**Background**

Our research group studies how small factories can move parts between workstations without conveyors. For our own experiments we need a self-driving base with a lifting deck and a six-axis arm with a two-finger gripper. It carries loads from stand to stand and handles single items itself. We will build about five a year and change them often.

**Goals**

- Carry 50 kg on the deck.
- Deck no higher than 450 mm when down; lift of at least 75 mm.
- Arm payload 1.5 kg; reach at least 550 mm from shoulder joint to tool flange; grip items up to 60 mm wide.
- Drive at 0.8 m/s or more, cross the foot and crest of 5% ramps, and stay put on them without power.
- Detect obstacles on every side.
- Run 3 h from a 24 V battery at an average of 120 W.

**Constraints**

- Pass a 500 mm gap, fittings and leads included; no longer than 800 mm with the arm parked.
- At most 60 kg, so that two people can lift it.
- A stop button must cut every drive without software and stop the loaded base within 0.5 m.
- The arm must also fit our test stands: four M5 on a 70 mm square.
- Battery or gripper changed in ten minutes with hand tools.
- Dry indoor floors.
- Parts and outside work under €15,000 a robot, with no tooling that serves a single part.

We have a student workshop with lathes, mills, saws, printers and an electronics bench. Local firms offer casting, sheet metal, moulding, extrusion, welding, gear cutting, springs, printing, coating and circuit boards.

The designer's answer:

**Six wheels on a floor that isn't flat**

Loaded, the robot is about 106 kg: 54 kg of its own, 50 on the deck and 1.5 in the gripper. A 5% ramp then pulls with 52 N. Two driven wheels at mid-length let it turn on the spot. Four driven omnidirectional wheels would add sideways travel, but also two more motors and drivers, and nobody asks for sideways travel.

If all six wheels were rigid, the drive wheels would hang in the air at the foot of a ramp. The casters stand 195 mm before and behind the middle, so the floor there falls away by 0.05 × 195 / 2 = 4.9 mm. I make the casters rigid, so that they carry the cargo, and spring the drive wheels with 7 mm of travel each way. Two springs of 58 N and 38 N of wheel and carrier put about 155 N on each tyre. At a friction of 0.7 the pair grips with about 215 N. Much stronger springs would lift the empty robot off its casters.

The wheels are bought hub motors of 170 mm with a spring-applied brake. Rated 6 N m gives 2 × 6 / 0.085 = 141 N, and the 8 N m brakes give 188 N. Each milled carrier slides on four ball bushings over two 12 mm guides. The axle is clamped from below, so a wheel comes out through the floor.

Open sides would leave the turning wheels within reach. A flat cover closes each side, 9.5 mm outside the hub, screwed to the top plate's edge and to slot nuts in two posts. Air still passes from the wheel openings in the floor through the top plate's windows.

**Two tiers and a slot to look through**

The body is 400 × 600 mm. An open slot 21 mm high runs all round it, between a lower tier with battery, computer and drives and an upper one with the lift. Two laser scanners hang in the slot at opposite corners, and a depth camera looks ahead through the front cover. Scanners outside the body would use up width and get knocked.

Mass settles the plate material. The floor, top plate, upper floor and deck hold about 4.9 litres of metal; in steel of the same thickness they would add 25 kg and break the 60 kg limit. They are 6061, laser-cut and then tapped. Posts and side rails are sawn 30 mm extrusion with tapped cores, which need no welding jig. The covers are 1.9 mm 5052 sheet.

**A deck that starts low**

Four screw columns would need synchronising and would take the corners. A single mast would stand where the cargo goes. A scissor on each side, 420 mm between end pivots, folds to 17° and leaves the deck at 400 mm. A 60 × 25 mm tie bar joins the inner arms, so both sides rise together, and two guide rods run in linear bearings.

One 1500 N screw actuator pushes from the upper floor onto the front deck shaft. It is weakest when low: 1500 × 125 / 261 = 720 N upward, against about 640 N for cargo, deck and arm. Its 50 mm stroke gives 85 mm of lift, and its screw locks itself.

The arms are 7.94 mm plate, 45 mm deep at the middle. With the load far back, each inner arm sees about 60 N m there, or about 40 MPa where the shaft hole and its set screw weaken the section. Two 15 × 45 mm rails under the deck make it about 60 times as stiff as the bare 4.76 mm plate.

The arm stands on the deck's front and rises with it. On the chassis it would need a hole through the deck. The price is a cable loop that the lift draws out. Under the foot, a 9.53 mm adapter plate carries the 70 mm bolt square.

**Twenty-seven newton metres at the shoulder**

From shoulder to tool flange the arm measures 285 + 252 + 91 = 628 mm. The payload sits 120 mm further out and asks 1.5 × 9.81 × 0.75 = 11 N m. The arm's own weight adds about 16, an estimate until it is weighed. The turntable and the two big joints get size 17 strain wave gears, 100:1, good for 27 N m on average and 37 at peak. The motor's 0.55 N m makes 55 at that ratio before losses, so the gear sets the limit. A planetary gear with 10 arc minutes of play would let the flange wander 1.8 mm.

At the wrist pitch joint the payload's lever is 211 mm, which makes 3.1 N m; with the hand and gripper it stays below the 6 N m of a size 14 gear. Forearm roll sees much the same with the hand turned out. The last joint turns about the tool's own axis and sees only off-centre loads.

All the joints share one module design, 57 mm across the body, in two lengths: crossed-roller bearing, gear, frameless motor, driver and encoder in line. The turntable has a wider ring, 50 × 61 mm, for the arm's tilt. The two big pitch joints and the wrist sit in forks with a small bearing opposite the output.

The cost aim decided against joint brakes. On a stop, a relay shorts the arm's supply so that its motors brake; an outstretched arm still sinks, and the gripper lets go. Shoulder, elbow and gripper must get spring-applied brakes after all, with a way to release them if someone is caught; their weight loads shoulder and lift. Parked, the arm rests on metal pins.

A milled spar carries each link. The upper one keeps two 20 × 4.5 mm strips beside its windows; 37 N m over 22.5 mm puts 18 MPa in them. The outer shells carry nothing, and at five sets a year they are printed in PA12 rather than moulded.

The gripper reuses the small module's motor with a 16:1 planetary gear that runs backward, so motor current sets the grip. A 32-tooth pinion drives two racks: 40 N a finger needs 2 × 40 × 0.016 = 1.28 N m, or 0.094 N m at the motor after losses, against its 0.11.

**Leads through moving joints**

One 24 V and CAN chain runs from driver to driver. In the two big pitch joints a flat cable winds on edge like a clock spring inside the cheek. Elsewhere it passes the moving joints in short outside loops. The stop button breaks the coils of the contactor and the arm's relay directly.

**Building and reaching it**

The lower frame comes first, then shelves with casters, wheel carriers, electrics and top plate. The upper tier is built aside with its scissors; the lugs are screwed down only after their shafts have lined them up. Deck, arm and covers follow. The battery leaves at the rear after nine cover screws and four strap screws. It is 267 mm long between posts 336 mm apart, which is too tight to swing a plain key, so the strap screws are turned with a small bit ratchet. The gripper comes off whole with one plug and three screws.

**Check**

- Deck load 50 kg: to be tested; when low, the rated lift force exceeds the load by only about 12%, before friction, the gripper's 15 N of payload and the missing brakes. If these use it up, the lift needs a stronger actuator.
- Deck height and lift: met, 400 mm of at most 450, and 85 of at least 75.
- Arm payload: to be tested; held at full stretch it takes about all of the 27 N m, of which 16 are an estimate without brakes, and fast moves use the peak rating. Brakes take it past 27, so the controller holds the loaded arm to the 550 mm asked: 1.5 × 9.81 × (0.55 + 0.12) + 16 × 550 / 628 = 24 N m, which leaves 3 for them.
- Reach and opening: met, 628 mm against 550, and 70 against 60.
- Speed: met forward on the level, 0.8 m/s, where the controller caps it; missed down a ramp, with 0.7 m/s. The stop circuit must cut the wheel brakes' coils directly, so that the wheel driver's charge can't hold them open; the motors could do 1 m/s.
- Ramps: met, 4.9 of 7 mm travel; the brakes hold 188 N against 52.
- Obstacles: missed as it stands; spacers, the antenna and a hanging plug shade parts of the slot, and beside and behind the robot nothing lower than about 200 mm is seen. Range sensors low on the sides and rear must be added and tested.
- Run time: met by calculation; the 20 Ah pack, worn to 80%, still gives 512 Wh × 0.8 / 120 W = 3.4 h. One of 15 Ah would give 384 / 120 = 3.2 h when new, but only 2.6 h when worn.
- Width: met for the 500 mm gap, 412 mm over screw heads and the arm's cable.
- Length: met, about 720 of 800 mm; the parked gripper overhangs the front.
- Mass: not shown yet; 54 kg before leads, brakes, low sensors, bellows and tyre guards, for which 6 kg are left. Their masses must be added up, and the robot weighed.
- Stop: every drive is cut in hardware. Forward, to be tested: from 0.9 m/s down a ramp the robot would need 0.58 m if the charge left in the wheel driver holds the brakes open for 0.2 s, so the controller caps the speed at 0.8 m/s. From there it needs 0.26 m on the level, or 0.36 m down a ramp, if the brakes close within 0.1 s, and 0.48 m on the ramp at 0.2 s. Once the parts still missing bring the robot to 60 kg, that last figure grows to 0.51 m, so down a ramp the controller caps the speed at 0.7 m/s, which needs 0.42 m. In reverse, to be tested too: with a tall load far back the front casters unload well below the 1.8 m/s² that the brakes give. The controller therefore caps reversing at 0.2 m/s and never backs a load down a ramp. A stop from there can lift the mass centre by 0.2² / (2 × 9.81) = 2 mm, and the wheel springs add less than 2. With the load's centre 200 mm behind the middle and 600 mm above the deck, the common centre lies about 95 mm inside the rear casters and 590 mm up, so tipping takes 95² / (2 × 590) = 7.6 mm.
- Foot pattern: met, four 5.5 mm holes for M5 on a 70 mm square.
- Ten-minute changes: to be tested.
- Dry floors: met; the open slot and wheel openings suit no others.
- Cost: not costed. The shared modules, the bought wheels and the absence of moulds serve it; the brakes add to it. A priced parts list must show whether it stays under €15,000.

Weak spots remain. Below the side covers the tyres stay open for the last 30 mm above the ground, and the gap between deck and skirt has no guard, so hands must stay away while the robot drives or the deck lowers. Rubber strips under the side covers must guard the tyres, and a bellows must close the gap, with a way out for the arm's cable. And the arm stretched out past an empty deck, forward or sideways, leaves the robot least stable, which needs a tilt test; the controller lets the base drive only with the arm folded in.

**Open points**

- Still missing from the model that follows: the brakes, low sensors, bellows and tyre guards, the direct cut-off of the wheel brakes, and the controller's limits on speed, reach and driving. To be worked out are the brakes' room in three joint modules and their release, the sensors' number, places and wiring, and a bellows that folds into the 28 mm under the lowered deck.
- All of them hold up its release, as do the costing, the weighing and the tests named above.

design.py (build123d, millimetres) builds the pieces and their assembly, and ends with product, the parts list, where each made piece names the folder of its shop programs. Its other words: bodies: what moves as one, the first standing still; joins: how the copies of a body hold; joints: a tree, each at 0 in the pose drawn; stops: copies that meet at the end of a range; loops: pins that close a linkage; couples: gears, screws, belts and cables; rolls: how it runs on the floor; springs: their two ends; cables: drawn only; order: each copy with the way it comes from, and how far; show: about six seconds of the product at work; along: threaded on before the wire is fixed; carries: the load of its use; yearly: how many are made in a year; spec: the ratings, loads, sizes and flows of such a product; drives: what moves each axis; tools: tool points with their payload. Part 1 of 5:

FILE: design.py
"""Logistics robot: a differential-drive base with a scissor-lifted deck, a six-axis arm and a two-finger gripper."""

import math
from collections import defaultdict, namedtuple
from contextlib import contextmanager
from functools import cache

from build123d import *


# ---------------------------------------------------------------- sizes: stock
SHEET, THIN_PLATE, PLATE, SHELF_T, BAR_T, THICK_PLATE = 1.9, 3.04, 4.76, 6.35, 7.94, 9.53
PITCH = {2: 0.4, 2.5: 0.45, 3: 0.5, 4: 0.7, 5: 0.8, 6: 1, 8: 1.25}
CLEAR = {2: 2.4, 2.5: 2.9, 3: 3.4, 4: 4.5, 5: 5.5, 6: 6.6, 8: 9}
SINK = 2.24  # ISO 10642 head over thread
LEAD_IN, REAM_ROOM = 0.3, 0.8  # the chamfer at the mouth of each reamed hole, and how much deeper a blind one is drilled

# ---------------------------------------------------------------- sizes: body
WIDTH, LENGTH, CORNER = 400, 600, 30
FRAME_X, FRAME_Y, FRAME_R = WIDTH / 2 - 2, LENGTH / 2 - 2, CORNER - 2  # the faces that the covers lie on
CLEARANCE, LOWER_TOP, UPPER_BOTTOM, UPPER_TOP, SKIRT_TOP, DECK_TOP = 30, 190, 211, 316, 367, 400
FLOOR_TOP, CEILING = CLEARANCE + PLATE, LOWER_TOP - THICK_PLATE
UPPER_FLOOR_TOP, RIM_TOP, DECK_UNDER = UPPER_BOTTOM + PLATE, UPPER_TOP + THIN_PLATE, DECK_TOP - PLATE
PROFILE = 30  # 3030 extrusion: 8 mm slot, core for M8
POST_X, POST_Y = FRAME_X - PROFILE / 2, (115, 255)
RAIL_Z, RAIL_Y, RAIL_L = 74, sum(POST_Y) / 2, POST_Y[1] - POST_Y[0] - PROFILE
PILLAR_AT, PILLAR_D = (184, 284), 12
SPACER_AT, SPACER_D = [(125, -190), (125, 0), (125, 190)], 20
HARNESS_HOLE, HARNESS_AT = 36, (0, -100)
TOP_WINDOWS = [(140, 270, 75), (150, 80, -185)]  # width, length and middle
EDGE_HOLES_Y = (71, 232)
RETURN_Y = 240  # where the end covers stop on the sides
FACE_SCREW_X = 154
BAR_HALF, BAR_W, BAR_H, BAR_HOLE, BAR_SCREW_X = 168, 12, 25, 11, 100
LOWER_SCREW_Z = (FLOOR_TOP + BAR_HOLE, CEILING - BAR_H + BAR_HOLE)
UPPER_SCREW_Z, RETURN_SCREW_Z = (UPPER_FLOOR_TOP + BAR_W / 2, 299), 243
SIDE_SCREW_Y = (110, 230)
ANGLE, ANGLE_WALL, SIDE_ANGLE_HALF = 25, 6, 265
BLOCK_Y, BLOCK_H, BLOCK_T, BLOCK_SCREW_Y = (222, 264), 35, 10, (241, 257)
RIM_SCREWS = [(105, 289), (189, 205), (189, 10)]
SKIRT_X, SKIRT_Y, SKIRT_R = 178, 278, 8
CAMERA_Z, CAMERA_SLOT = 243, (80, 18)
VENT_Y, VENT_H, VENT_ROWS = (-100, 198), 4, [(278, -19, 0), (270, -20, 24)]  # height, and the bridge in the row
STOP_Y, STOP_Z, STOP_WINDOW, STOP_WINDOW_Y, STOP_FACE = -169, 252, (66, 50), -173, 176
RESTART_AT = (-149, 232)
PANEL_Z, PANEL_WINDOW, PANEL_SIZE = 106, (252, 65), (274, 90)
PANEL_SCREWS = [(x, PANEL_Z + s * 38.5) for x in (-80, 0, 80) for s in (1, -1)] + [(s * 131, PANEL_Z + z) for s in (1, -1) for z in (18, -18)]
SOCKET_Z, SOCKET_X, SOCKET_SCREW = 90.5, {"charge": -103, "usb": 3, "spare": 38, "hdmi": 73}, (-9.5, 12)  # D-size cut-outs
METER_X, METER = -52, (51, 22)
BUTTON_X, POWER_Z, ANTENNA_AT, ANTENNA_LEAN = 108, 122, (76, 125), 47.5

# ---------------------------------------------------------------- sizes: running gear
WHEEL_R, TYRE_X, HUB_FACE = 85, (118, 164), 188.5
WHEEL_CUT_X, WHEEL_CUT_Y = (112, HUB_FACE + 1), WHEEL_R + 1  # so that a wheel comes out through the floor
AXLE_CUT_X, AXLE_CUT_Y = 78, 25
AXLE_D, AXLE_FLATS = 16, 14
GUIDE_Y, GUIDE_D, GUIDE_SPIGOT, TRAVEL, SEAT_T, WASHER_T = 45, 12, 10, 7, 10, 2.5
CARRIER_X, CARRIER_W, CARRIER_Z, BEAM_Z = 95, 30, (FLOOR_TOP + TRAVEL, 120), (79, 110)  # the axle hangs under a beam between two bearing housings
CLAMP_SCREWS, BALL_BUSH = (8, 15), (21, 30)
SPRING_OD, SPRING_WIRE, SPRING_COILS, SPRING_FREE = 22, 1.8, 10, 94
SPRING_FITTED = CEILING - SEAT_T - CARRIER_Z[1] - WASHER_T
CASTER_AT, CASTER_HOLE, CASTER_HOLE_X = (145, 195), 84, 148
CASTER_R, CASTER_TRAIL, CASTER_BOLTS, CASTER_PLATE = 20, 13, 32, 42
SHELF_TOP, SHELF_SIZE, SHELF_SCREW_Y = RAIL_Z - PROFILE / 2, (380, 100), 35
SHELF_UNDER = SHELF_TOP - SHELF_T

# ---------------------------------------------------------------- sizes: electrics
BATTERY, BATTERY_Y, TRAY_L, TRAY_LIP = (267, 120, 80), 213, 312, 8  # low enough to leave between the rear cover bars
STRAP_W, STRAP_SCREW, FOAM_T, FOAM_GAP, FOAM_X = 40, (150, 10), 3, 2, 80
STRAP_POST = 35  # the posts lift the strap's screws above the side rails, where a bit ratchet can swing
Unit = namedtuple("Unit", "size at screw")  # a flanged box: its size, its middle, and a screw in each flange at +-x
COMPUTER = Unit((150, 96, 55), (0, -RAIL_Y), 82)
WHEEL_DRIVER = Unit((97, 150, 31), (0, -48), 55)
CONTACTOR = Unit((40, 40, 58), (110, -112), 27)
CONVERTER = Unit((56, 42, 24), (-110, -113), 35)
SMALL_CONVERTER = Unit((46, 32, 18), (-45, -160), 30)
LIFT_DRIVER = Unit((44, 60, 22), (-160, 80), 28)
CAN_ADAPTER = Unit((36, 56, 16), (-160, -100), 24)
IMU = Unit((36, 36, 14), (0, 100), 24)
BOARD, BOARD_T, BOARD_AT, BOARD_HOLES, BOARD_LIFT = (150, 110), 1.6, (0, 90), [(x, y) for x in (-70, 0, 70) for y in (50, -50)], 8
TERMINALS = {"contactor": (42, 40), "battery": (-24, 40), "charge": (-50, 40), "power": (-54, -14), "wheels": (53, -34), "arm": (26, -30), "lift": (37, -32),
             "signal": (-22, -44), "coil": (-10, -32), "restart": (-22, -32), "stop": (-34, -32), "control": (-50, -32)}
SCANNER_AT, SCANNER_EAR = (158, 257), 22
PLUG_AT = (0, -277)
CAMERA_BACK, CAMERA_SCREW_X, CAMERA_FOOT = -271, 22.5, (25, -256)
STOP_FOOT = [(152, STOP_WINDOW_Y - 30), (152, STOP_WINDOW_Y + 30)]

# ---------------------------------------------------------------- sizes: lift
SCISSOR_L, SCISSOR_W, SCISSOR_WAIST, SHAFT_D = 420, 25, 45, 12
TIE, TIE_AT, TIE_SCREW, TIE_DOWEL, TIE_DOWEL_AT = (60, 25), 75, 9, 6, 24  # the bar that makes one frame of the inner arms
PIVOT_Y, PIVOT_H, LUG_T, LUG_W, LUG_SCREW = -207, 27, 15, 30, 9
LOW_PIVOT, HIGH_PIVOT = UPPER_FLOOR_TOP + PIVOT_H, DECK_UNDER - PIVOT_H
SCISSOR_ANGLE = math.degrees(math.asin((HIGH_PIVOT - LOW_PIVOT) / SCISSOR_L))
ROLLER_Y = PIVOT_Y + SCISSOR_L * math.cos(math.radians(SCISSOR_ANGLE))
INNER_X, OUTER_X = 78, 87  # the inner faces of the two pairs of arms
BUSH_FLANGE, BESIDE = 1, 9  # a lug or roller begins BESIDE past its arm's inner face
ROLLER_D, ROLLER_W = 24, 9
TRACK_Y, TRACK_L, TRACK_T, TRACK_SCREW = 175, 80, 14, 28
ACTUATOR_Y, ACTUATOR_LUG_X, ACTUATOR_STROKE = 22, 10.2, 50  # its stroke lifts the deck 85
ACTUATOR_L = math.hypot(ACTUATOR_Y - PIVOT_Y, HIGH_PIVOT - LOW_PIVOT)
CLIP_AT, CLIP_DROP = (-147, -72), 17  # holds the arm's cable under the deck
ROD_X, ROD_L, ROD_SCREW_Y, LINEAR_PCD = 152, 170, 18, 32
DECK_HOLES = [(165, y) for y in (180, 205, 230)]
ADAPTER, ADAPTER_Y, ADAPTER_SCREWS = (344, 130), -230, [(163, -225), (163, -185)]
ADAPTER_TIE_R = 32  # four sunk screws under the arm's foot make one plate of adapter and deck
DECK_RAIL_H, DECK_RAIL_SCREWS_Y = 45, (PIVOT_Y - LUG_SCREW, PIVOT_Y + 25, -120, -30, 60, TRACK_Y - TRACK_SCREW, TRACK_Y + TRACK_SCREW)

# ---------------------------------------------------------------- sizes: arm
ARM_Y, SHOULDER_H, ELBOW, WRIST, TOOL_FLANGE = -248, 123, (280, 53), (-251, 22), 91
J1, J2, J3, J4, J5, J6 = -4, -5.5, -0.6, -48, 33, 33  # the parked pose
J3_RANGE = 175
FOOT_BOLTS, FOOT_FLANGE, FOOT_T, FOOT_D, FOOT_BORE, FOOT_H = 70, 80, 3.42, 75, 64, 86.5
FOOT_BOX_W, FOOT_BOX_Y, FOOT_BOX_SCREWS, FOOT_PLUG, FOOT_LEAD = 60, 46, (30, 50), (13, 17), 17
FOOT_SCREW_R = (FOOT_D + FOOT_BORE) / 4
# The foot is J1's bearing housing, with a crossed-roller ring that bears 90 N m of tilt against the arm's 27
J1_FACE, J1_RANGE, SLEW_BORE, SLEW_D, CAP_SEAM, SLEW_SCREW_R, SADDLE_PCD, J1_STOP = 76, 154, 50, 61, 79.5, 34, 42, (28.5, 125)

# Joint modules: z = 0 is the output face, the body lies below it. Output bearing, strain wave gear, motor and driver lie one behind the other,
# in three housings that are piloted and screwed together. rated and peak are the gear's catalogue limits, in N m as the motor's torque
Module = namedtuple("Module", "name length head spline pcd gear cup stack motor ratio rated peak stop")  # gear: the spline's two faces; stop: radius, first angle, sweep, depth of its slot
LARGE = Module("Large", length=66, head=62, spline=60, pcd=54, gear=(-14, -19), cup=43, stack=20, motor=0.55, ratio=100, rated=27, peak=37, stop=(27, -7.5, 195, 3))
SMALL = Module("Small", length=47, head=57, spline=55, pcd=49, gear=(-13, -17.5), cup=35.6, stack=4, motor=0.11, ratio=80, rated=6, peak=10, stop=(24.5, -55, 200, 1.9))
# The gripper has the small module's motor and housings, and a two-stage planetary gear (4 x 4, 85%) that runs backward freely, so that the motor's current sets the grip:
# 40 N on each finger is 0.094 N m at the motor, gear and seal drag with about 3 N, and the motor's peak of 0.2 N m gives 85 N, 4.7 N m on a carriage
GRIP = SMALL._replace(ratio=16, rated=1.28, peak=1.6)
PLANET_ROOM, PLANET_FRONT, SUN_D = 33, -8.3, 11.4
HOUSING_D, HOUSING_PCD, HOUSING_FRONT, HEAD_END, COVER_T = 57, 49, -1, -27, 3
BEARING_D, BEARING_BORE, BEARING_W, STATOR_D, CUP_ROOM, CUP_FLOOR = 41, 30, 5, 43, 47, -9.2
SPIGOT_H, FLANGE_T, FLANGE_D, OUTPUT_PCD, PILOT_D, DOWEL_D, STOP_PIN, STOP_PLAY = 0.8, 2.5, 35, 21, 10, 3, 4, 0.15
BOLT_SINK, SPLINE_SEAT, SKIRT, LIP_FRONT = 5, -8, 2.5, -0.3
SNUG = 0.01  # the play of the matched fits that centre gear and bearings: the cam stands 0.015 off the spline's axis at most
NIP = 0.1  # the gap under each retainer of a crossed-roller ring, so that its screws clamp the ring; the M3 are set to 0.8 N m, on flange sealant
SEAL_CORD, SEAL_GAP, SEAL_GLAND, SEAL_GROOVE = 1, 0.15, 0.85, 1.3  # an O-ring in each output's rim, squeezed by 15%; it slides at 0.09 m/s at most
DRIVER_L, CHAMBER_D, CHAMBER_L, DRIVER_D, BOARD_PCD, BOARD_BACK = 12, 43, 9.5, 41, 35, -2.8
ROTOR_BEARING, BEARING_HUB_R, MOTOR_WALL, CAM_FRONT, CAM_WEB, CAM_FLAT = (6, 13, 5), 9, 2.5, 6.2, 2, 2.5  # 686
WAVE_WASHER, WASHER_ROOM = (10, 12.8, 0.15), 0.8  # behind the rear rotor bearing: 1.6 high when free, it presses with 45 N against the gear's thrust of 44 at most
PLUG, PLUG_NOSE, PLUG_L, SOCKET_L = (15.5, 5.3), (13.5, 3.7, 5.5), 7, 10  # XT30(2+2): two 15 A contacts and two for CAN
EDGE_SOCKET, INNER_SOCKET, INNER_SHIFT, INNER_ANGLE = 18, -6.5, -2.5, -60  # the driver's two sockets: their mouths' distance from the axis, and the inner one's shift aside
MOTOR_PLUG, MOTOR_PIN, MOTOR_PITCH, PHASE_R, PHASE_ANGLE = (12, 4.4), 2, 3.5, 17, 210  # three contacts of the MR30 size
LEAD_WINDOW, LEAD_WAY_R, FLAT_LEAD, FLAT_LEAD_W = (19, 6.4), 16.4, 1.6, 5.2  # a slot that a plug passes through; the flat cable's section
PORT_ANGLE, SADDLE_ANGLE, SADDLE_SCREW_Z, YOKE_ANGLE, YOKE_SCREW_Z = 55, 60, (-33, -44), 30, (-7, -25)

CHEEK_T, FORK, WRIST_FORK = 6.35, LARGE.length / 2, SMALL.length / 2
CHEEK_R, CHEEK_TAIL = 31, 47
CAP_H, CAP_HOLLOW, DISC_D, DISC_T, CAP_SCREW_R = 4.6, 2.2, 42, 0.8, 14.2
SHOULDER_SCREWS = [(41.5, -8), (41.5, 2), (41.5, 12)]  # the cable takes the middle one's place on the idler side
ELBOW_SCREWS = [(254, 21.5), (243.5, 21.5), (245.5, 32)]
ELBOW_CORNER, ELBOW_HEEL, ELBOW_R = (236.5, 16), 293, 32
SADDLE_BASE, SADDLE_HALF, SADDLE_W, SADDLE_FACET = -35, 23, 62, 34
UPPER_WEB, FORE_WEB, ROOT_R, RING_R = 20, 16, 34, 32
FOREARM_END, FOREARM_FLANGE_T, FORK_BASE_T = -162, 8, 8
SHELL_WALL = 2.2
# Eight-sided sections of the shells: x, half width, bottom, side from, side to, top, half width of the bottom and of the top
UPPER_ROWS = [(CHEEK_TAIL + 0.2, 39.3, -18, -14, 17, 20, 35, 36), (68, 24, -21.5, -9.5, 20, 23.5, 13, 20), (198, 24, -21.5, -9.5, 20, 23.5, 13, 20),
              (222, 28, -21.5, 5, 36, 38.5, 13, 25), (235, 39.3, -20, 15, 38, 40.5, 14, 37), (268, 39.3, 5, 15, 38, 40.5, 27, 37), (284, 39.3, 10, 15, 38, 40.5, 33, 37)]
FORE_ROWS = [(FOREARM_END, 20, 4, 14, 32, 40, 10, 15), (-64, 20, 4, 14, 32, 40.5, 10, 15), (-35, 32, -8, -4, 29, 41.5, 28, 25), (-16, 32, -8, -4, 31, 39.5, 28, 26), (0, 32, -8, -4, 30, 33.8, 28, 28)]
UPPER_PANEL, UPPER_BOSSES = [(70, -3), (176, -3), (186, 15.5), (70, 15.5)], [(92, 6), (162, 6)]
FORE_PANEL, FORE_BOSSES = [(-143, 18), (-76, 18), (-72, 28.5), (-143, 28.5)], [(-132, 23), (-86, 23)]
WRIST_CHEEK_R, WRIST_COVER_R, WRIST_COVER_TOP, WRIST_SCREWS, WRIST_COVER_SCREW = 22, 28, 33.5, [(34, -9), (34, 9)], (18, 0)
YOKE_DISC, YOKE_POCKET, YOKE_BORE, YOKE_SADDLE = 17, 10, CHAMBER_D, (21, 17)
IDLER_D, IDLER_W, CABLE_WAY = 24, 5, 11  # 6802
COIL_ROOM, COIL_DEPTH, CHANNEL_W = (16.3, 29.3), 4.6, 5  # where the flat cable winds on edge, in an idler cheek
DRUM_R, GRIP_AT, GRIP_T = 18, 41, 6  # the drum that holds the coil's inner end, and the rubber grip on its outer one
SLEEVE, SLEEVE_SEAT, SLEEVE_PROUD = {3: 5, 4: 6}, 3.5, 2.5  # hollow dowels: how deep they sit, and how far they reach into a cheek
BOND = 0.03  # the play of a slip fit, and of a seat for retaining compound

# Gripper, in its module's frame: the rail lies along x
ADAPTER_T, RAIL_PLATE_Z, RAIL_BASE, RAIL_LENGTH, RAIL_PITCH, PLATE_NECK = 6, (-2.5, 13), 12, 145, 15, 61  # a 7 mm rail in a groove
CARRIAGE_X, CARRIAGE_L, CARRIAGE_TOP, JAW_STROKE = 16, 31, RAIL_BASE + 8, 35  # long carriages, for the fingers' 4 N m
CARRIAGE_HOLES = (6.5, 6)  # the long carriage's pattern
PINION_TEETH, GEAR_MODULE, PINION_T, RACK_X, RACK_BACK, RACK_SCREWS = 32, 1, 5, (-42.5, 22), 20.5, (12, 18)
PINION_R = PINION_TEETH * GEAR_MODULE / 2
RACK_SCREW_Y = (PINION_R - GEAR_MODULE + RACK_BACK) / 2
RACK_LANE, PINION_ROOM = PINION_T + 0.5, PINION_T + 2.8
PLATE_HALF, RACK_SETTER_X = 31, 6.5
ADAPTER_D, ADAPTER_KEY, ADAPTER_SCREW_Z, ADAPTER_SCREW_ANGLES = 46, 45, -2.7, (-40, 130, 225)  # the tool flange, its key's angle, and the three screws that hold the gripper on it
FINGER_TIP, PAD_T = 86, 1
# Sections of a finger: z, thickness from the gripping face, half width at that face and at the back
FINGER_ROWS = [(CARRIAGE_TOP + 8, 27, 29, 17), (40, 24, 23, 12), (53, 19, 16, 11), (69, 13.5, 12, 10.5), (FINGER_TIP, 9.5, 10.5, 10)]

UP, DOWN, RIGHT, LEFT, REAR, FRONT = (0, 0, 1), (0, 0, -1), (1, 0, 0), (-1, 0, 0), (0, 1, 0), (0, -1, 0)
ABOVE, BELOW = (Align.CENTER, Align.CENTER, Align.MIN), (Align.CENTER, Align.CENTER, Align.MAX)
SIDES = (1, -1)
CUT = Mode.SUBTRACT


# ---------------------------------------------------------------- patterns, sketches and holes
def four(x, y):
    return [(sx * x, sy * y) for sy in SIDES for sx in SIDES]


def pair(*points):
    return [(s * x, y) for x, y in points for s in SIDES]


def along_y(points, offset):
    return [(x, y + s * offset) for x, y in points for s in SIDES]


def polar(r, angle):
    return r * math.cos(math.radians(angle)), r * math.sin(math.radians(angle))


def bolt_circle(d):
    return [polar(d / 2, 45 + 90 * k) for k in range(4)]


def on(way, points):
    """Places for holes or screws: z points out of the face."""
    return [Plane(p, z_dir=way).location for p in points]


def on_top(z, points):
    return on(UP, [(x, y, z) for x, y in points])


def under(z, points):
    return on(DOWN, [(x, y, z) for x, y in points])


def within(frame, ats):
    return [frame * at for at in ats]


def radial(r, angle, heights):
    return on((*polar(1, angle), 0), [(*polar(r, angle), z) for z in heights])


def polygon(points, plane=Plane.XY, rounding=0):
    with BuildSketch(plane) as sketch:
        with BuildLine():
            FilletPolyline(*points, radius=rounding, close=True) if rounding else Polyline(*points, close=True)
        make_face()
    return sketch.sketch


def half(*points):
    """The half section (r, z) of a round piece; a third number chamfers that corner."""
    corners = []
    for before, p, after in zip(points[-1:] + points[:-1], points, points[1:] + points[:1]):
        here = Vector(*p[:2])
        corners += [here + (Vector(*q[:2]) - here).normalized() * p[2] for q in (before, after)] if len(p) == 3 else [here]
    return polygon(corners, Plane.XZ)


def rounded(width, length, radius, plane=Plane.XY, at=(0, 0)):
    with BuildSketch(plane) as sketch:
        with Locations(at):
            RectangleRounded(width, length, radius)
    return sketch.sketch


def corners(sketch, *points):
    return [sketch.vertices().sort_by_distance(p)[0] for p in points]


def block(xs, ys, zs, mode=Mode.ADD):
    with Locations((sum(xs) / 2, sum(ys) / 2, sum(zs) / 2)):
        Box(abs(xs[1] - xs[0]), abs(ys[1] - ys[0]), abs(zs[1] - zs[0]), mode=mode)


def boss(spots, d, height):
    with Locations(*spots):
        Cylinder(d / 2, height, align=ABOVE)


def recess(spots, d, depth):
    with Locations(*spots):
        Cylinder(d / 2, depth, align=BELOW, mode=CUT)


def drill(spots, d, depth):
    recess(spots, d, depth)


def slit(spots, d, width):
    """What a slitting saw takes."""
    recess(spots, d, width)


def groove(r, z, width):
    """What a grooving tool takes, down to the radius r."""
    revolve(half((r, z - width / 2), (2 * r, z - width / 2), (2 * r, z + width / 2), (r, z + width / 2)), Axis.Z, mode=CUT)


def flat(x, zs):
    """A flat milled on a shaft."""
    block((x, 3 * x), (-2 * x, 2 * x), zs, CUT)


def ream(spots, d, depth, blind=False):
    recess(spots, d, depth)
    with Locations(*spots):
        Cone(d / 2, d / 2 + LEAD_IN, LEAD_IN, align=BELOW, mode=CUT)
    if blind:
        recess(spots, round(d - 0.2, 1), depth + REAM_ROOM)


def tap(spots, m, depth, blind=False):
    """A thread at its major diameter; in a blind hole the tap drill goes two pitches further."""
    recess(spots, m, depth)
    if blind:
        recess(spots, round(m - PITCH[m], 1), depth + 2 * PITCH[m])


def countersink(spots, m, depth):
    recess(spots, CLEAR[m], depth)
    with Locations(*spots):
        Cone(CLEAR[m] / 2, SINK * m / 2, (SINK * m - CLEAR[m]) / 2, align=BELOW, mode=CUT)


def bent(corners, radius, plane, t=SHEET):
    """The section of a strip whose outside runs through these corners, turning left; radius is the inner one."""
    points = [Vector(*p) for p in corners]
    lefts = [(b - a).normalized().rotate(Axis.Z, 90) for a, b in zip(points, points[1:])]
    shifts = [lefts[0], *(a + b for a, b in zip(lefts, lefts[1:])), lefts[-1]]
    with BuildSketch(plane) as sketch:
        with BuildLine():
            Polyline(*points, *[p + s * t for p, s in zip(points, shifts)][::-1], close=True)
        make_face()
        for k in range(1, len(points) - 1):
            left_turn = lefts[k - 1].cross(lefts[k]).Z > 0
            for corner, r in ((points[k], radius + t * left_turn), (points[k] + shifts[k] * t, radius + t * (not left_turn))):
                fillet(sketch.vertices().sort_by_distance(corner)[0], r)
    return sketch.sketch


def ring(bore, outside, z0, z1):
    with BuildPart() as part:
        revolve(half((bore / 2, z0), (outside / 2, z0), (outside / 2, z1), (bore / 2, z1)), Axis.Z)
    return part.part


def turned(*profile):
    with BuildPart() as part:
        revolve(half(*profile), Axis.Z)
    return part.part


# ---------------------------------------------------------------- standard parts
CAP_HEAD = {2: 3.8, 2.5: 4.5, 3: 5.5, 4: 7, 5: 8.5, 6: 10}
BUTTON_HEAD = {3: 5.7, 4: 7.6, 5: 9.5, 6: 10.5, 8: 14}
KEY = {"Cap": {2: 1.5, 2.5: 2, 3: 2.5, 4: 3, 5: 4, 6: 5}, "Button": {3: 2, 4: 2.5, 5: 3, 6: 4, 8: 5}, "Countersunk": {2: 1.3, 2.5: 1.5, 3: 2, 4: 2.5, 5: 3, 6: 4, 8: 5}}
STANDARD = {"Cap": "ISO4762", "Button": "ISO7380", "Countersunk": "ISO10642"}


@cache
def make_screw(head, m, length):
    r = m / 2
    with BuildPart() as screw:
        if head == "Cap":
            top = m
            revolve(half((0, -length), (r, -length, 0.12 * m), (r, 0), (CAP_HEAD[m] / 2, 0), (CAP_HEAD[m] / 2, top, 0.1 * m), (0, top)), Axis.Z)
        elif head == "Button":
            top, rim = 0.55 * m, BUTTON_HEAD[m] / 2
            with BuildSketch(Plane.XZ):
                with BuildLine():
                    Polyline((0.4 * rim, top), (0, top), (0, -length), (0.8 * r, -length), (r, 0.1 * m - length), (r, 0), (rim, 0), (rim, 0.15 * top))
                    ThreePointArc((rim, 0.15 * top), (0.75 * rim, 0.66 * top), (0.4 * rim, top))
                make_face()
            revolve(axis=Axis.Z)
        else:
            top = 0
            revolve(half((0, -length), (r, -length, 0.1 * m), (r, r - SINK * r), (SINK * r, 0), (0, 0)), Axis.Z)
        with BuildSketch(Plane.XY.offset(top)):
            RegularPolygon(KEY[head][m] / 2, 6, major_radius=False)
        extrude(amount=-0.4 * m, mode=CUT)
    return screw.part


def nut(thread, flats, height):
    with BuildPart() as part:
        with BuildSketch():
            RegularPolygon(flats / 2, 6, major_radius=False)
            Circle(thread / 2, mode=CUT)
        extrude(amount=height)
    return part.part


@cache
def make_lock_nut():
    with BuildPart() as part:
        add(nut(5, 8, 4.7))
        add(ring(5, 7.5, 4.7, 6.2))
    return part.part


CLINCH = {3: (4.2, 6.3, 1.5), 4: (5.4, 7.9, 2)}  # shank, body, height


def clinch_nut(m):
    shank, body, height = CLINCH[m]
    return turned((m / 2, -0.9), (shank / 2, -0.9), (shank / 2, 0), (body / 2, 0), (body / 2, height), (m / 2, height))


@cache
def make_panel_nut():
    return clinch_nut(3)


@cache
def make_rim_nut():
    return clinch_nut(4)


@cache
def make_slot_nut():
    """For the 8 mm slot: z = 0 is the profile's face, the slot runs along y."""
    with BuildPart() as part:
        extrude(polygon([(4, -0.7), (4, -2.2), (7.6, -2.2), (7.6, -4.6), (5.4, -6.8), (-5.4, -6.8), (-7.6, -4.6), (-7.6, -2.2), (-4, -2.2), (-4, -0.7)], Plane.XZ), 7, both=True)
        recess(on_top(0, [(0, 0)]), 5, 7)
    return part.part


def set_screw(m, length):
    with BuildPart() as screw:
        revolve(half((0, -length), (m / 2, -length, 0.11 * m), (m / 2, 0), (0, 0)), Axis.Z)
        with BuildSketch():
            RegularPolygon(m / 4, 6, major_radius=False)
        extrude(amount=-0.57 * m, mode=CUT)
    return screw.part


@cache
def make_set_screw():
    return set_screw(4, 6)


@cache
def make_hole_plug():
    return set_screw(4, 4)


@cache
def make_rack_setter():
    return set_screw(3, 10)


def dowel(d, length):
    return turned((0, 0), (d / 2, 0, 0.1 * d), (d / 2, length, 0.1 * d), (0, length))


@cache
def make_dowel():
    return dowel(DOWEL_D, 8)


@cache
def make_long_dowel():
    return dowel(DOWEL_D, 16)


@cache
def make_stop_pin():
    return dowel(STOP_PIN, 10)


@cache
def make_wrist_stop_pin():
    return dowel(STOP_PIN, 8)


@cache
def make_tie_dowel():
    return dowel(TIE_DOWEL, 16)


def hollow_dowel(m):
    """Sits round a screw, in both pieces, and takes the shear off it."""
    return turned((m / 2 + 0.15, -SLEEVE_SEAT), (SLEEVE[m] / 2, -SLEEVE_SEAT, 0.3), (SLEEVE[m] / 2, SLEEVE_PROUD, 0.3), (m / 2 + 0.15, SLEEVE_PROUD))


@cache
def make_cheek_sleeve():
    return hollow_dowel(4)


@cache
def make_wrist_sleeve():
    return hollow_dowel(3)


@cache
def make_spring_washer():
    return ring(13, 24, 0, WASHER_T)


@cache
def make_finger_washer():
    return ring(2.2, 5, 0, 0.3)


@cache
def make_eye_nut():
    with BuildPart() as part:
        revolve(half((2.5, 0), (6, 0), (4.5, 6), (2.5, 6)), Axis.Z)
        with Locations(Pos(0, 0, 11) * Rot(90, 0, 0)):
            Torus(7, 1.5)
        recess(on_top(6.5, [(0, 0)]), 5, 6.5)
    return part.part


@cache
def make_standoff():
    """Male-female M3 spacer."""
    with BuildPart() as part:
        add(nut(3, 5.5, BOARD_LIFT))
        boss(on_top(-4, [(0, 0)]), 3, 6)
    return part.part


@cache
def make_strap_post():
    """Male-female M4 spacer."""
    with BuildPart() as part:
        add(nut(4, 7, STRAP_POST))
        boss(on_top(-8, [(0, 0)]), 4, STRAP_POST - 2)
    return part.part


# ---------------------------------------------------------------- lower tier
POSTS = [p for y in POST_Y for p in four(POST_X, y)]
BAR_SCREWS = four(BAR_SCREW_X, FRAME_Y - BAR_W / 2)
GUIDES = four(CARRIER_X, GUIDE_Y)
SPACERS = pair(*SPACER_AT)
BOARD_POSTS = [(BOARD_AT[0] + x, BOARD_AT[1] + y) for x, y in BOARD_HOLES]


def unit_screws(*units):
    return [(u.at[0] + s * u.screw, u.at[1]) for u in units for s in SIDES]


@cache
def make_floor_plate():
    with BuildPart() as plate:
        with BuildSketch():
            RectangleRounded(2 * FRAME_X, 2 * FRAME_Y, FRAME_R)
            with Locations(*pair((sum(WHEEL_CUT_X) / 2, 0))):
                RectangleRounded(WHEEL_CUT_X[1] - WHEEL_CUT_X[0], 2 * WHEEL_CUT_Y, 10, mode=CUT)
            with Locations(*pair((WHEEL_CUT_X[0], 0))):
                RectangleRounded(2 * (WHEEL_CUT_X[0] - AXLE_CUT_X), 2 * AXLE_CUT_Y, 4, mode=CUT)
            with Locations(*four(CASTER_HOLE_X, CASTER_AT[1])):
                Circle(CASTER_HOLE / 2, mode=CUT)
        extrude(amount=PLATE)
        drill(under(0, POSTS), CLEAR[8], PLATE)
        drill(under(0, four(*PILLAR_AT)), CLEAR[6], PLATE)
        ream(on_top(PLATE, GUIDES), GUIDE_SPIGOT, PLATE)
        drill(under(0, BAR_SCREWS), CLEAR[5], PLATE)
        tap(on_top(PLATE, unit_screws(WHEEL_DRIVER, CONTACTOR, CONVERTER)), 4, PLATE)
        tap(on_top(PLATE, BOARD_POSTS), 3, PLATE)
    return plate.part


@cache
def make_top_plate():
    with BuildPart() as plate:
        with BuildSketch():
            RectangleRounded(2 * FRAME_X, 2 * FRAME_Y, FRAME_R)
            with Locations(HARNESS_AT):
                Circle(HARNESS_HOLE / 2, mode=CUT)
            for width, length, y in TOP_WINDOWS:
                with Locations((0, y)):
                    RectangleRounded(width, length, 20, mode=CUT)
        extrude(amount=THICK_PLATE)
        countersink(on_top(THICK_PLATE, POSTS), 8, THICK_PLATE)
        countersink(on_top(THICK_PLATE, four(*PILLAR_AT)), 6, THICK_PLATE)
        ream(under(0, GUIDES), GUIDE_SPIGOT, THICK_PLATE)
        countersink(on_top(THICK_PLATE, BAR_SCREWS), 5, THICK_PLATE)
        tap(on_top(THICK_PLATE, SPACERS), 6, THICK_PLATE)
        for s in SIDES:
            tap(on((s, 0, 0), [(s * FRAME_X, e * y, THICK_PLATE / 2) for y in EDGE_HOLES_Y for e in SIDES]), 4, 8, blind=True)
    return plate.part


SLOT = [(15, -4.1), (12.8, -4.1), (12.8, -8.2), (10.3, -8.2), (6, -3.9), (6, 3.9), (10.3, 8.2), (12.8, 8.2), (12.8, 4.1), (15, 4.1), (15, 14), (14, 15)]
PROFILE_OUTLINE = [p for k in range(4) for p in [[(x, y), (-y, x), (-x, -y), (y, -x)][k] for x, y in SLOT]]
PROFILE_CORE, CORE_THREAD = 6.8, 22


def profile(length):
    with BuildPart() as part:
        extrude(polygon(PROFILE_OUTLINE), length, dir=UP)
        recess(on_top(length, [(0, 0)]), PROFILE_CORE, length)
        tap(on_top(length, [(0, 0)]) + under(0, [(0, 0)]), 8, CORE_THREAD)
    return part.part


@cache
def make_post():
    with BuildPart() as post:
        add(profile(CEILING - FLOOR_TOP))
        drill(on(REAR, [(0, 6, RAIL_Z - FLOOR_TOP)]), 6, 12)  # the key reaches the rail's screw through this
    return post.part


@cache
def make_side_rail():
    return profile(RAIL_L)


def pillar(length):
    with BuildPart() as part:
        revolve(half((0, 0), (PILLAR_D / 2, 0, 0.5), (PILLAR_D / 2, length, 0.5), (0, length)), Axis.Z)
        tap(on_top(length, [(0, 0)]) + under(0, [(0, 0)]), 6, 15, blind=True)
    return part.part


@cache
def make_lower_pillar():
    return pillar(CEILING - FLOOR_TOP)


@cache
def make_upper_pillar():
    return pillar(UPPER_TOP - UPPER_FLOOR_TOP)


def cover_bar(height, hole):
    with BuildPart() as bar:
        Box(2 * BAR_HALF, BAR_W, height, align=ABOVE)
        tap(on(FRONT, [(x, -BAR_W / 2, hole) for x in (-FACE_SCREW_X, 0, FACE_SCREW_X)]), 5, BAR_W)
        tap(on_top(height, pair((BAR_SCREW_X, 0))), 5, height)
    return bar.part


@cache
def make_cover_bar():
    return cover_bar(BAR_H, BAR_HOLE)


@cache
def make_low_cover_bar():
    return cover_bar(BAR_W, BAR_W / 2)


def caster_screws(x, y):
    return [(x + dx, y + dy) for dx, dy in four(CASTER_BOLTS / 2, CASTER_BOLTS / 2)]


@cache
def make_shelf():
    """Carries the front casters below, and the computer above."""
    with BuildPart() as shelf:
        extrude(rounded(*SHELF_SIZE, 4), SHELF_T)
        drill(under(0, four(POST_X, SHELF_SCREW_Y)), CLEAR[5], SHELF_T)
        tap(under(0, pair(*caster_screws(CASTER_AT[0], CASTER_AT[1] - RAIL_Y), (COMPUTER.screw, 0))), 4, SHELF_T)
    return shelf.part


@cache
def make_battery_shelf():
    """Carries the rear casters below and the battery above, and is cut back round the power board"""
    battery_y = BATTERY_Y - RAIL_Y
    with BuildPart() as shelf:
        with BuildSketch() as plan:
            Rectangle(*SHELF_SIZE)
            with Locations((0, battery_y + BATTERY[1] / 4)):
                Rectangle(TRAY_L, BATTERY[1] / 2)
            with Locations((0, BOARD_AT[1] - RAIL_Y)):
                Rectangle(BOARD[0] + 20, BOARD[1] + 10, mode=CUT)
            fillet(plan.vertices(), 4)
        extrude(amount=SHELF_T)
        drill(under(0, four(POST_X, SHELF_SCREW_Y)), CLEAR[5], SHELF_T)
        tap(under(0, pair(*caster_screws(CASTER_AT[0], CASTER_AT[1] - RAIL_Y)) + [(x, battery_y + y) for x, y in four(*STRAP_SCREW)]), 4, SHELF_T)
    return shelf.part


# ---------------------------------------------------------------- running gear
@cache
def make_caster_plate():
    with BuildPart() as part:
        extrude(rounded(CASTER_PLATE, CASTER_PLATE, 5), -2)
        revolve(half((0, -2), (15, -2), (15, -4), (4, -4), (4, -8.2), (7, -8.2), (7, -10), (0, -10)), Axis.Z)
        recess(on_top(0, four(CASTER_BOLTS / 2, CASTER_BOLTS / 2)), CLEAR[4], 2)
    return part.part


@cache
def make_caster_fork():
    axle = CASTER_R - SHELF_UNDER
    with BuildPart() as fork:
        revolve(half((4.05, -4.1), (16, -4.1), (16, -8.1), (4.05, -8.1)), Axis.Z)
        for s in SIDES:
            extrude(polygon([(-10, -8), (11, -8), (CASTER_TRAIL + 7, axle), (CASTER_TRAIL + 3, axle - 6), (CASTER_TRAIL - 5, axle - 6)], Plane.YZ.offset(s * 10.3)), 1, both=True)
        boss(on(RIGHT, [(-11, CASTER_TRAIL, axle)]), 5, 22)
    return fork.part


@cache
def make_caster_wheel():
    return turned((2.55, -9), (CASTER_R, -9, 2.5), (CASTER_R, 9, 2.5), (2.55, 9))


@cache
def make_hub_axle():
    """Axle and stator of the hub motor; z runs outward from the middle of the robot."""
    start = CARRIER_X - CARRIER_W / 2
    with BuildPart() as axle:
        revolve(half((3.5, start), (AXLE_D / 2, start, 0.5), (AXLE_D / 2, 128), (50, 128), (50, 147), (AXLE_D / 2, 147), (AXLE_D / 2, 172), (0, 172), (0, 140), (3.5, 140)), Axis.Z)
        for s in SIDES:
            block((-10, 10), (s * AXLE_FLATS / 2, s * 10), (start, start + CARRIER_W), CUT)
    return axle.part


@cache
def make_hub_brake():
    """On the motor's axle: its springs apply it, and 24 V lets it go"""
    return ring(AXLE_D, 90, 147, 158)


@cache
def make_hub_shell():
    bore = AXLE_D / 2 + 0.05
    with BuildPart() as hub:
        revolve(half((bore, 116), (22, 116), (30, 120), (66, 120), (66, TYRE_X[1]), (63, TYRE_X[1]), (63, 161), (59, 161), (59, 175, 1), (42, 179), (24, 179), (24, 183), (21.5, 183),
                     (21.5, HUB_FACE, 1), (0, HUB_FACE), (0, 172.2), (bore, 172.2), (bore, 158.2), (50.5, 158.2), (50.5, 127.8), (bore, 127.8)), Axis.Z)
        boss(on_top(161, [polar(61, 20 + 60 * k) for k in range(6)]), 3.8, 2.5)  # the heads of its cover's screws
    return hub.part


@cache
def make_tyre():
    with BuildPart() as tyre:
        with BuildSketch(Plane.XZ) as section:
            with Locations(((66 + WHEEL_R) / 2, sum(TYRE_X) / 2)):
                Rectangle(WHEEL_R - 66, TYRE_X[1] - TYRE_X[0])
            fillet(section.vertices().group_by(Axis.X)[-1], 12)
            with Locations(*[(WHEEL_R, sum(TYRE_X) / 2 + z) for z in (-6, 6)]):
                Rectangle(3, 2, mode=CUT)
        revolve(axis=Axis.Z)
    return tyre.part


AXLE_SEAT, CARRIER_HALF = WHEEL_R + AXLE_FLATS / 2, GUIDE_Y + CARRIER_W / 2


@cache
def make_wheel_carrier():
    """It rests on the axle's upper flat"""
    (bottom, top), inner = CARRIER_Z, GUIDE_Y - CARRIER_W / 2
    outline = [(-CARRIER_HALF, bottom), (-inner, bottom), (-inner, BEAM_Z[0]), (inner, BEAM_Z[0]), (inner, bottom), (CARRIER_HALF, bottom),
               (CARRIER_HALF, top), (inner, top), (inner, BEAM_Z[1]), (-inner, BEAM_Z[1]), (-inner, top), (-CARRIER_HALF, top)]
    with BuildPart() as carrier:
        with BuildSketch(Plane.YZ) as side:
            Polygon(*outline, align=None)
            fillet(corners(side, *[(s * inner, z) for s in SIDES for z in BEAM_Z]), 6)
        extrude(amount=CARRIER_W / 2, both=True)
        block((-CARRIER_W, CARRIER_W), (-AXLE_D / 2 - 0.1, AXLE_D / 2 + 0.1), (bottom, AXLE_SEAT), CUT)
        ream(on_top(top, along_y([(0, 0)], GUIDE_Y)), BALL_BUSH[0] + BOND, top - bottom)
        tap(under(BEAM_Z[0], four(*CLAMP_SCREWS)), 5, 14, blind=True)
    return carrier.part


@cache
def make_axle_clamp():
    """Bears on the axle's lower flat, 1 clear of the carrier"""
    with BuildPart() as clamp:
        extrude(rounded(CARRIER_W, 46, 4), BAR_T)
        drill(on_top(BAR_T, four(*CLAMP_SCREWS)), CLEAR[5], BAR_T)
    return clamp.part


@cache
def make_guide_bush():
    """LM12UU."""
    return turned((GUIDE_D / 2 + 0.02, 0), (BALL_BUSH[0] / 2, 0, 0.5), (BALL_BUSH[0] / 2, BALL_BUSH[1], 0.5), (GUIDE_D / 2 + 0.02, BALL_BUSH[1]))


@cache
def make_wheel_guide():
    """Shut in between floor and top plate; its spigots have play enough for the carrier to set the two rods parallel."""
    length, spigot = CEILING - FLOOR_TOP, GUIDE_SPIGOT / 2 - 0.04
    return turned((0, -4.5), (spigot, -4.5, 0.5), (spigot, 0), (GUIDE_D / 2, 0, 0.3), (GUIDE_D / 2, length, 0.3), (spigot, length), (spigot, length + 8, 1), (0, length + 8))


@cache
def make_spring_seat():
    """Its sleeve guides the spring and stops the carrier."""
    length = SEAT_T + SPRING_FITTED - TRAVEL
    return turned((6.25, 0), (13, 0, 0.5), (13, SEAT_T), (8.5, SEAT_T), (8.5, length, 0.5), (6.25, length))


@cache
def make_wheel_spring():
    return ring(SPRING_OD - 2 * SPRING_WIRE, SPRING_OD, 0, SPRING_FITTED)


# ---------------------------------------------------------------- battery and bought boxes
TRAY_PATH = [(-BATTERY[1] / 2 - 2 * SHEET, TRAY_LIP), (-BATTERY[1] / 2 - 2 * SHEET, 0), (BATTERY[1] / 2 + 2 * SHEET, 0), (BATTERY[1] / 2 + 2 * SHEET, TRAY_LIP)]
STRAP_X = BATTERY[0] / 2 + 1.5
STRAP_H = BATTERY[2] + FOAM_GAP - STRAP_POST
STRAP_PATH = [(-TRAY_L / 2, 0), (-STRAP_X, 0), (-STRAP_X, STRAP_H), (STRAP_X, STRAP_H), (STRAP_X, 0), (TRAY_L / 2, 0)]
BATTERY_SOCKET = (40, BATTERY[1] / 2, 55)  # on the rear face, where a hand reaches it


@cache
def make_battery():
    with BuildPart() as battery:
        Box(*BATTERY, align=ABOVE)
        fillet(battery.edges(), 3)
        with Locations(BATTERY_SOCKET):
            Box(21, 20, 10, mode=CUT)
    return battery.part


def elbow_plug(nose, body):
    """A right-angle plug: z = 0 is the socket's face, and the lead leaves toward +y. nose and body: width, height and length."""
    with BuildPart() as plug:
        Box(*nose, align=BELOW)
        extrude(rounded(*body[:2], 3, at=(0, body[1] / 2 - 7)), body[2])
    return plug.part


@cache
def make_battery_plug():
    return elbow_plug((20.9, 9.9, 10), (24, 24, 16))


@cache
def make_usb_plug():
    return elbow_plug((12.5, 5.1, 9), (17, 20, 12))


@cache
def make_hdmi_plug():
    return elbow_plug((13.9, 4.5, 8), (21, 20, 12))


@cache
def make_battery_tray():
    with BuildPart() as tray:
        extrude(bent(TRAY_PATH, SHEET, Plane.YZ), TRAY_L / 2, both=True)
        drill(on_top(SHEET, four(*STRAP_SCREW)), CLEAR[4], SHEET)
    return tray.part


@cache
def make_battery_strap():
    with BuildPart() as strap:
        extrude(bent(STRAP_PATH, SHEET, Plane.XZ), STRAP_W / 2, both=True)
        drill(on_top(SHEET, four(*STRAP_SCREW)), CLEAR[4], SHEET)
    return strap.part


@cache
def make_battery_pad():
    """Squeezed by a third under the strap."""
    with BuildPart() as pad:
        extrude(rounded(25, STRAP_W - 2, 3), FOAM_T)
    return pad.part


def harness_grommet(t):
    edge = HARNESS_HOLE / 2
    return turned((edge - 2, -2), (edge + 2, -2, 1), (edge + 2, 0), (edge, 0), (edge, t), (edge + 2, t), (edge + 2, t + 2, 1), (edge - 2, t + 2))


@cache
def make_lower_harness_grommet():
    return harness_grommet(THICK_PLATE)


@cache
def make_upper_harness_grommet():
    return harness_grommet(PLATE)


@cache
def make_cable_clip():
    """z = 0 is its foot; the cable runs along x."""
    with BuildPart() as clip:
        extrude(rounded(20, 20, 3), 2)
        block((-4, 4), (-2, 2), (2, CLIP_DROP))
        boss(on(RIGHT, [(-4, 0, CLIP_DROP)]), 9.5, 8)
        recess(on(RIGHT, [(4, 0, CLIP_DROP)]), 6, 8)
    return clip.part


def flanged_box(unit, fins=0):
    w, l, h = unit.size
    with BuildPart() as box:
        extrude(rounded(2 * unit.screw + 10, min(l - 8, 30), 3), 2)
        extrude(rounded(w, l, 3), h)
        for k in range(fins):
            x = (k - (fins - 1) / 2) * (w - 6) / fins
            block((x - 1.5, x + 1.5), (-l / 2, l / 2), (h - 4, h), CUT)
        recess(on_top(2, pair((unit.screw, 0))), CLEAR[4], 2)
    return box.part


@cache
def make_computer():
    return flanged_box(COMPUTER, 14)

@cache
def make_wheel_driver():
    return flanged_box(WHEEL_DRIVER, 10)


@cache
def make_contactor():
    with BuildPart() as part:
        add(flanged_box(CONTACTOR))
        boss(on_top(CONTACTOR.size[2], pair((10, 0))), 8, 8)
    return part.part


@cache
def make_computer_converter():
    return flanged_box(CONVERTER, 6)


@cache
def make_sensor_converter():
    return flanged_box(SMALL_CONVERTER, 4)


@cache
def make_lift_driver():
    return flanged_box(LIFT_DRIVER, 4)


@cache
def make_can_adapter():
    return flanged_box(CAN_ADAPTER)


@cache
def make_inertial_sensor():
    return flanged_box(IMU)


@cache
def make_power_board():
    with BuildPart() as board:
        Box(*BOARD, BOARD_T, align=ABOVE)
        recess(on_top(BOARD_T, BOARD_HOLES), 3.2, BOARD_T)
    return board.part


# ---------------------------------------------------------------- covers and connector panel
COVER_X, COVER_Y = FRAME_X + SHEET, FRAME_Y + SHEET
COVER_PATH = [(-COVER_X, -RETURN_Y), (-COVER_X, -COVER_Y), (COVER_X, -COVER_Y), (COVER_X, -RETURN_Y)]
SKIRT_PATH = [(-SKIRT_X, -0.1), (-SKIRT_X, -SKIRT_Y), (SKIRT_X, -SKIRT_Y), (SKIRT_X, -0.1)]


def on_front(y, points):
    return on(FRONT, [(x, y, z) for x, z in points])


def on_side(s, x, points):
    return on((s, 0, 0), [(s * x, y, z) for y, z in points])


def end_screws(face, returns):
    return on_front(-COVER_Y, face) + [at for s in SIDES for at in on_side(s, COVER_X, [(-POST_Y[1], z) for z in returns])]


LOWER_END_SCREWS = end_screws(pair(*[(FACE_SCREW_X, z) for z in LOWER_SCREW_Z]) + [(0, LOWER_SCREW_Z[0])], LOWER_SCREW_Z)
UPPER_END_SCREWS = end_screws(pair(*[(FACE_SCREW_X, z) for z in UPPER_SCREW_Z]) + [(0, UPPER_SCREW_Z[1])], (RETURN_SCREW_Z, UPPER_SCREW_Z[1]))
SIDE_SCREWS = pair(*[(y, UPPER_SCREW_Z[1]) for y in SIDE_SCREW_Y], (SIDE_SCREW_Y[1], UPPER_SCREW_Z[0]))
POST_SCREWS, EDGE_SCREWS = pair((POST_Y[0], LOWER_SCREW_Z[0])), pair(*[(y, CEILING + THICK_PLATE / 2) for y in EDGE_HOLES_Y])  # of the lower side covers


def end_cover(z0, z1, screws):
    with BuildPart() as cover:
        extrude(bent(COVER_PATH, FRAME_R, Plane.XY.offset(z0)), z1 - z0, dir=UP)
        drill(screws, CLEAR[5], SHEET)
    return cover.part


@cache
def make_lower_rear_cover():
    return end_cover(CLEARANCE, LOWER_TOP, LOWER_END_SCREWS)


@cache
def make_lower_front_cover():
    with BuildPart() as cover:
        add(end_cover(CLEARANCE, LOWER_TOP, LOWER_END_SCREWS))
        extrude(rounded(*PANEL_WINDOW, 4, Plane.XZ.offset(FRAME_Y), (0, PANEL_Z)), SHEET, mode=CUT)
        drill(on_front(-COVER_Y, PANEL_SCREWS), CLEAR[3], SHEET)
    return cover.part


@cache
def make_upper_rear_cover():
    return end_cover(UPPER_BOTTOM, UPPER_TOP, UPPER_END_SCREWS)


@cache
def make_upper_front_cover():
    with BuildPart() as cover:
        add(end_cover(UPPER_BOTTOM, UPPER_TOP, UPPER_END_SCREWS))
        with BuildSketch(Plane.XZ.offset(FRAME_Y)):
            with Locations((0, CAMERA_Z)):
                SlotOverall(*CAMERA_SLOT)
        extrude(amount=SHEET, mode=CUT)
    return cover.part


def side_cover(window):
    """Drawn flat: x runs along the robot, y is the height."""
    with BuildPart() as cover:
        with BuildSketch():
            with Locations((0, (UPPER_BOTTOM + UPPER_TOP) / 2)):
                Rectangle(2 * RETURN_Y - 0.8, UPPER_TOP - UPPER_BOTTOM)
            for z, bridge_from, bridge_to in VENT_ROWS:
                for a, b in ((VENT_Y[0], bridge_from), (bridge_to, VENT_Y[1])):
                    with Locations(((a + b) / 2, z)):
                        Rectangle(b - a, VENT_H, mode=CUT)
            if window:
                with Locations((STOP_WINDOW_Y, STOP_Z + 1)):
                    RectangleRounded(*STOP_WINDOW, 8, mode=CUT)
        extrude(amount=SHEET)
        drill(on_top(SHEET, SIDE_SCREWS), CLEAR[5], SHEET)
    return cover.part


@cache
def make_right_side_cover():
    return side_cover(True)


@cache
def make_left_side_cover():
    return side_cover(False)


@cache
def make_lower_side_cover():
    """Keeps hands off a drive wheel; drawn flat like the upper ones, and alike on both sides."""
    with BuildPart() as cover:
        with BuildSketch():
            with Locations((0, (CLEARANCE + LOWER_TOP) / 2)):
                Rectangle(2 * RETURN_Y - 0.8, LOWER_TOP - CLEARANCE)
        extrude(amount=SHEET)
        drill(on_top(SHEET, POST_SCREWS), CLEAR[5], SHEET)
        drill(on_top(SHEET, EDGE_SCREWS), CLEAR[4], SHEET)
    return cover.part


def socket_screws(x, z):
    return [(x + s * SOCKET_SCREW[0], z + s * SOCKET_SCREW[1]) for s in SIDES]


@cache
def make_connector_panel():
    """Drawn flat, face up: y is the height."""
    with BuildPart() as panel:
        with BuildSketch():
            with Locations((0, PANEL_Z)):
                RectangleRounded(*PANEL_SIZE, 3)
            with Locations((METER_X, SOCKET_Z)):
                Rectangle(*METER, mode=CUT)
        extrude(amount=-SHEET)
        drill(on_top(0, [(x, SOCKET_Z) for x in SOCKET_X.values()]), 24, SHEET)
        drill(on_top(0, [p for x in SOCKET_X.values() for p in socket_screws(x, SOCKET_Z)]), 3.2, SHEET)
        drill(on_top(0, [(BUTTON_X, POWER_Z)]), 25.2, SHEET)
        drill(on_top(0, [(BUTTON_X, SOCKET_Z)]), 22.2, SHEET)
        drill(on_top(0, [ANTENNA_AT]), 6.5, SHEET)
        drill(on_top(0, PANEL_SCREWS), CLINCH[3][0], SHEET)
    return panel.part


def d_socket(proud):
    """A D-size socket, fitted from behind: z = 0 is the panel's face."""
    with BuildPart() as socket:
        extrude(rounded(26, 31, 3.5, Plane.XY.offset(-SHEET)), -3)
        boss(on_top(-28, [(0, 0)]), 23.6, 28 + proud)
        recess(on_top(-SHEET, socket_screws(0, 0)), 3, 3)
    return socket.part


@cache
def make_charge_socket():
    """XLR, female: its contacts are live."""
    with BuildPart() as socket:
        add(d_socket(0))
        recess(on_top(0, [(0, 0)]), 19.2, 16)
        boss(on_top(-16, [(0, 0)]), 15.8, 14)
        recess(on_top(-2, [polar(4, a) for a in (0, 180, 270)]), 2.5, 10)
    return socket.part


@cache
def make_usb_socket():
    with BuildPart() as socket:
        add(d_socket(1.5))
        recess(on_top(1.5, [(0, 0)]), 20.6, 3)
        block((-6.3, 6.3), (-2.6, 2.6), (-11, 0), CUT)  # USB type A
        block((-5.5, 5.5), (0.2, 2), (-11, -2))
        block((-6.3, 6.3), (-2.6, 2.6), (-28, -19), CUT)
    return socket.part


@cache
def make_hdmi_socket():
    with BuildPart() as socket:
        add(d_socket(0.5))
        for depth in ((-8, 0.5), (-28, -20)):
            block((-7, 7), (-2.3, 2.3), depth, CUT)  # HDMI type A
    return socket.part


@cache
def make_display_plug():
    with BuildPart() as plug:
        block((-6.95, 6.95), (-2.25, 2.25), (-7.5, 0.5))
        extrude(rounded(21, 11, 4, Plane.XY.offset(0.5)), 18)
        extrude(rounded(16, 6, 2.5, Plane.XY.offset(18.5)), -0.6, mode=CUT)
    return plug.part


def metal_button(thread, bezel):
    r = thread / 2
    return turned((0, -32), (r - 3, -32), (r - 3, -20), (r, -20), (r, 0), (bezel / 2, 0), (bezel / 2, 2, 1.2), (r - 2.5, 2), (r - 2.5, 0.8), (r - 3.5, 0.8), (r - 3.5, 2, 0.3), (0, 2))


@cache
def make_power_button():
    return metal_button(25, 28.5)


@cache
def make_start_button():
    return metal_button(22, 25)


@cache
def make_power_button_nut():
    return nut(25, 28, 3)


@cache
def make_start_button_nut():
    return nut(22, 25, 3)


@cache
def make_antenna_jack():
    """RP-SMA bulkhead jack, 1/4-36."""
    return turned((0, -12), (2, -12), (2, -SHEET - 2), (4.6, -SHEET - 2), (4.6, -SHEET), (3.175, -SHEET), (3.175, 9), (0, 9))


@cache
def make_antenna_nut():
    return nut(6.35, 8, 2)


@cache
def make_antenna():
    knee = 33
    with BuildPart() as antenna:
        revolve(half((3.175, 3), (5.5, 3), (6.5, 12), (6.5, 22), (5.5, 22), (5.5, knee), (0, knee), (0, 9.5), (3.175, 9.5)), Axis.Z)
        with Locations(Pos(0, 0, knee) * Rot(-90, 0, 0)):
            add(turned((0, -6), (6.8, -6, 2), (6.8, 30), (5, 160), (4.5, 170, 2), (0, 170)))
    return antenna.part


# ---------------------------------------------------------------- upper tier
FLOOR_LUGS = pair((INNER_X + BESIDE + LUG_T / 2, PIVOT_Y))
FOOT_LUGS, PUSH_LUGS = (pair((ACTUATOR_LUG_X + LUG_T / 2, y)) for y in (ACTUATOR_Y, PIVOT_Y))  # beside the actuator's two eyes
DECK_RAIL_X = OUTER_X + BESIDE + LUG_T / 2
FLOOR_TRACKS = pair((OUTER_X + BESIDE + TRACK_T / 2, TRACK_Y))
BLOCK_SCREWS = [p for y in BLOCK_SCREW_Y[:1] for p in four(FRAME_X - BLOCK_T / 2, y)]
SCANNERS = [(s * SCANNER_AT[0], s * SCANNER_AT[1]) for s in SIDES]
SCANNER_EARS = [(s * SCANNER_EAR, -s * SCANNER_EAR) for s in SIDES]
SCANNER_SCREWS = [(x + dx, y + dy) for x, y in SCANNERS for dx, dy in SCANNER_EARS]
PLUG_SCREWS = pair((11, PLUG_AT[1]))
RIM_HOLES = [p for at in RIM_SCREWS for p in four(*at)]
LINEAR_SCREWS = [(s * ROD_X + x, y) for s in SIDES for x, y in bolt_circle(LINEAR_PCD)]
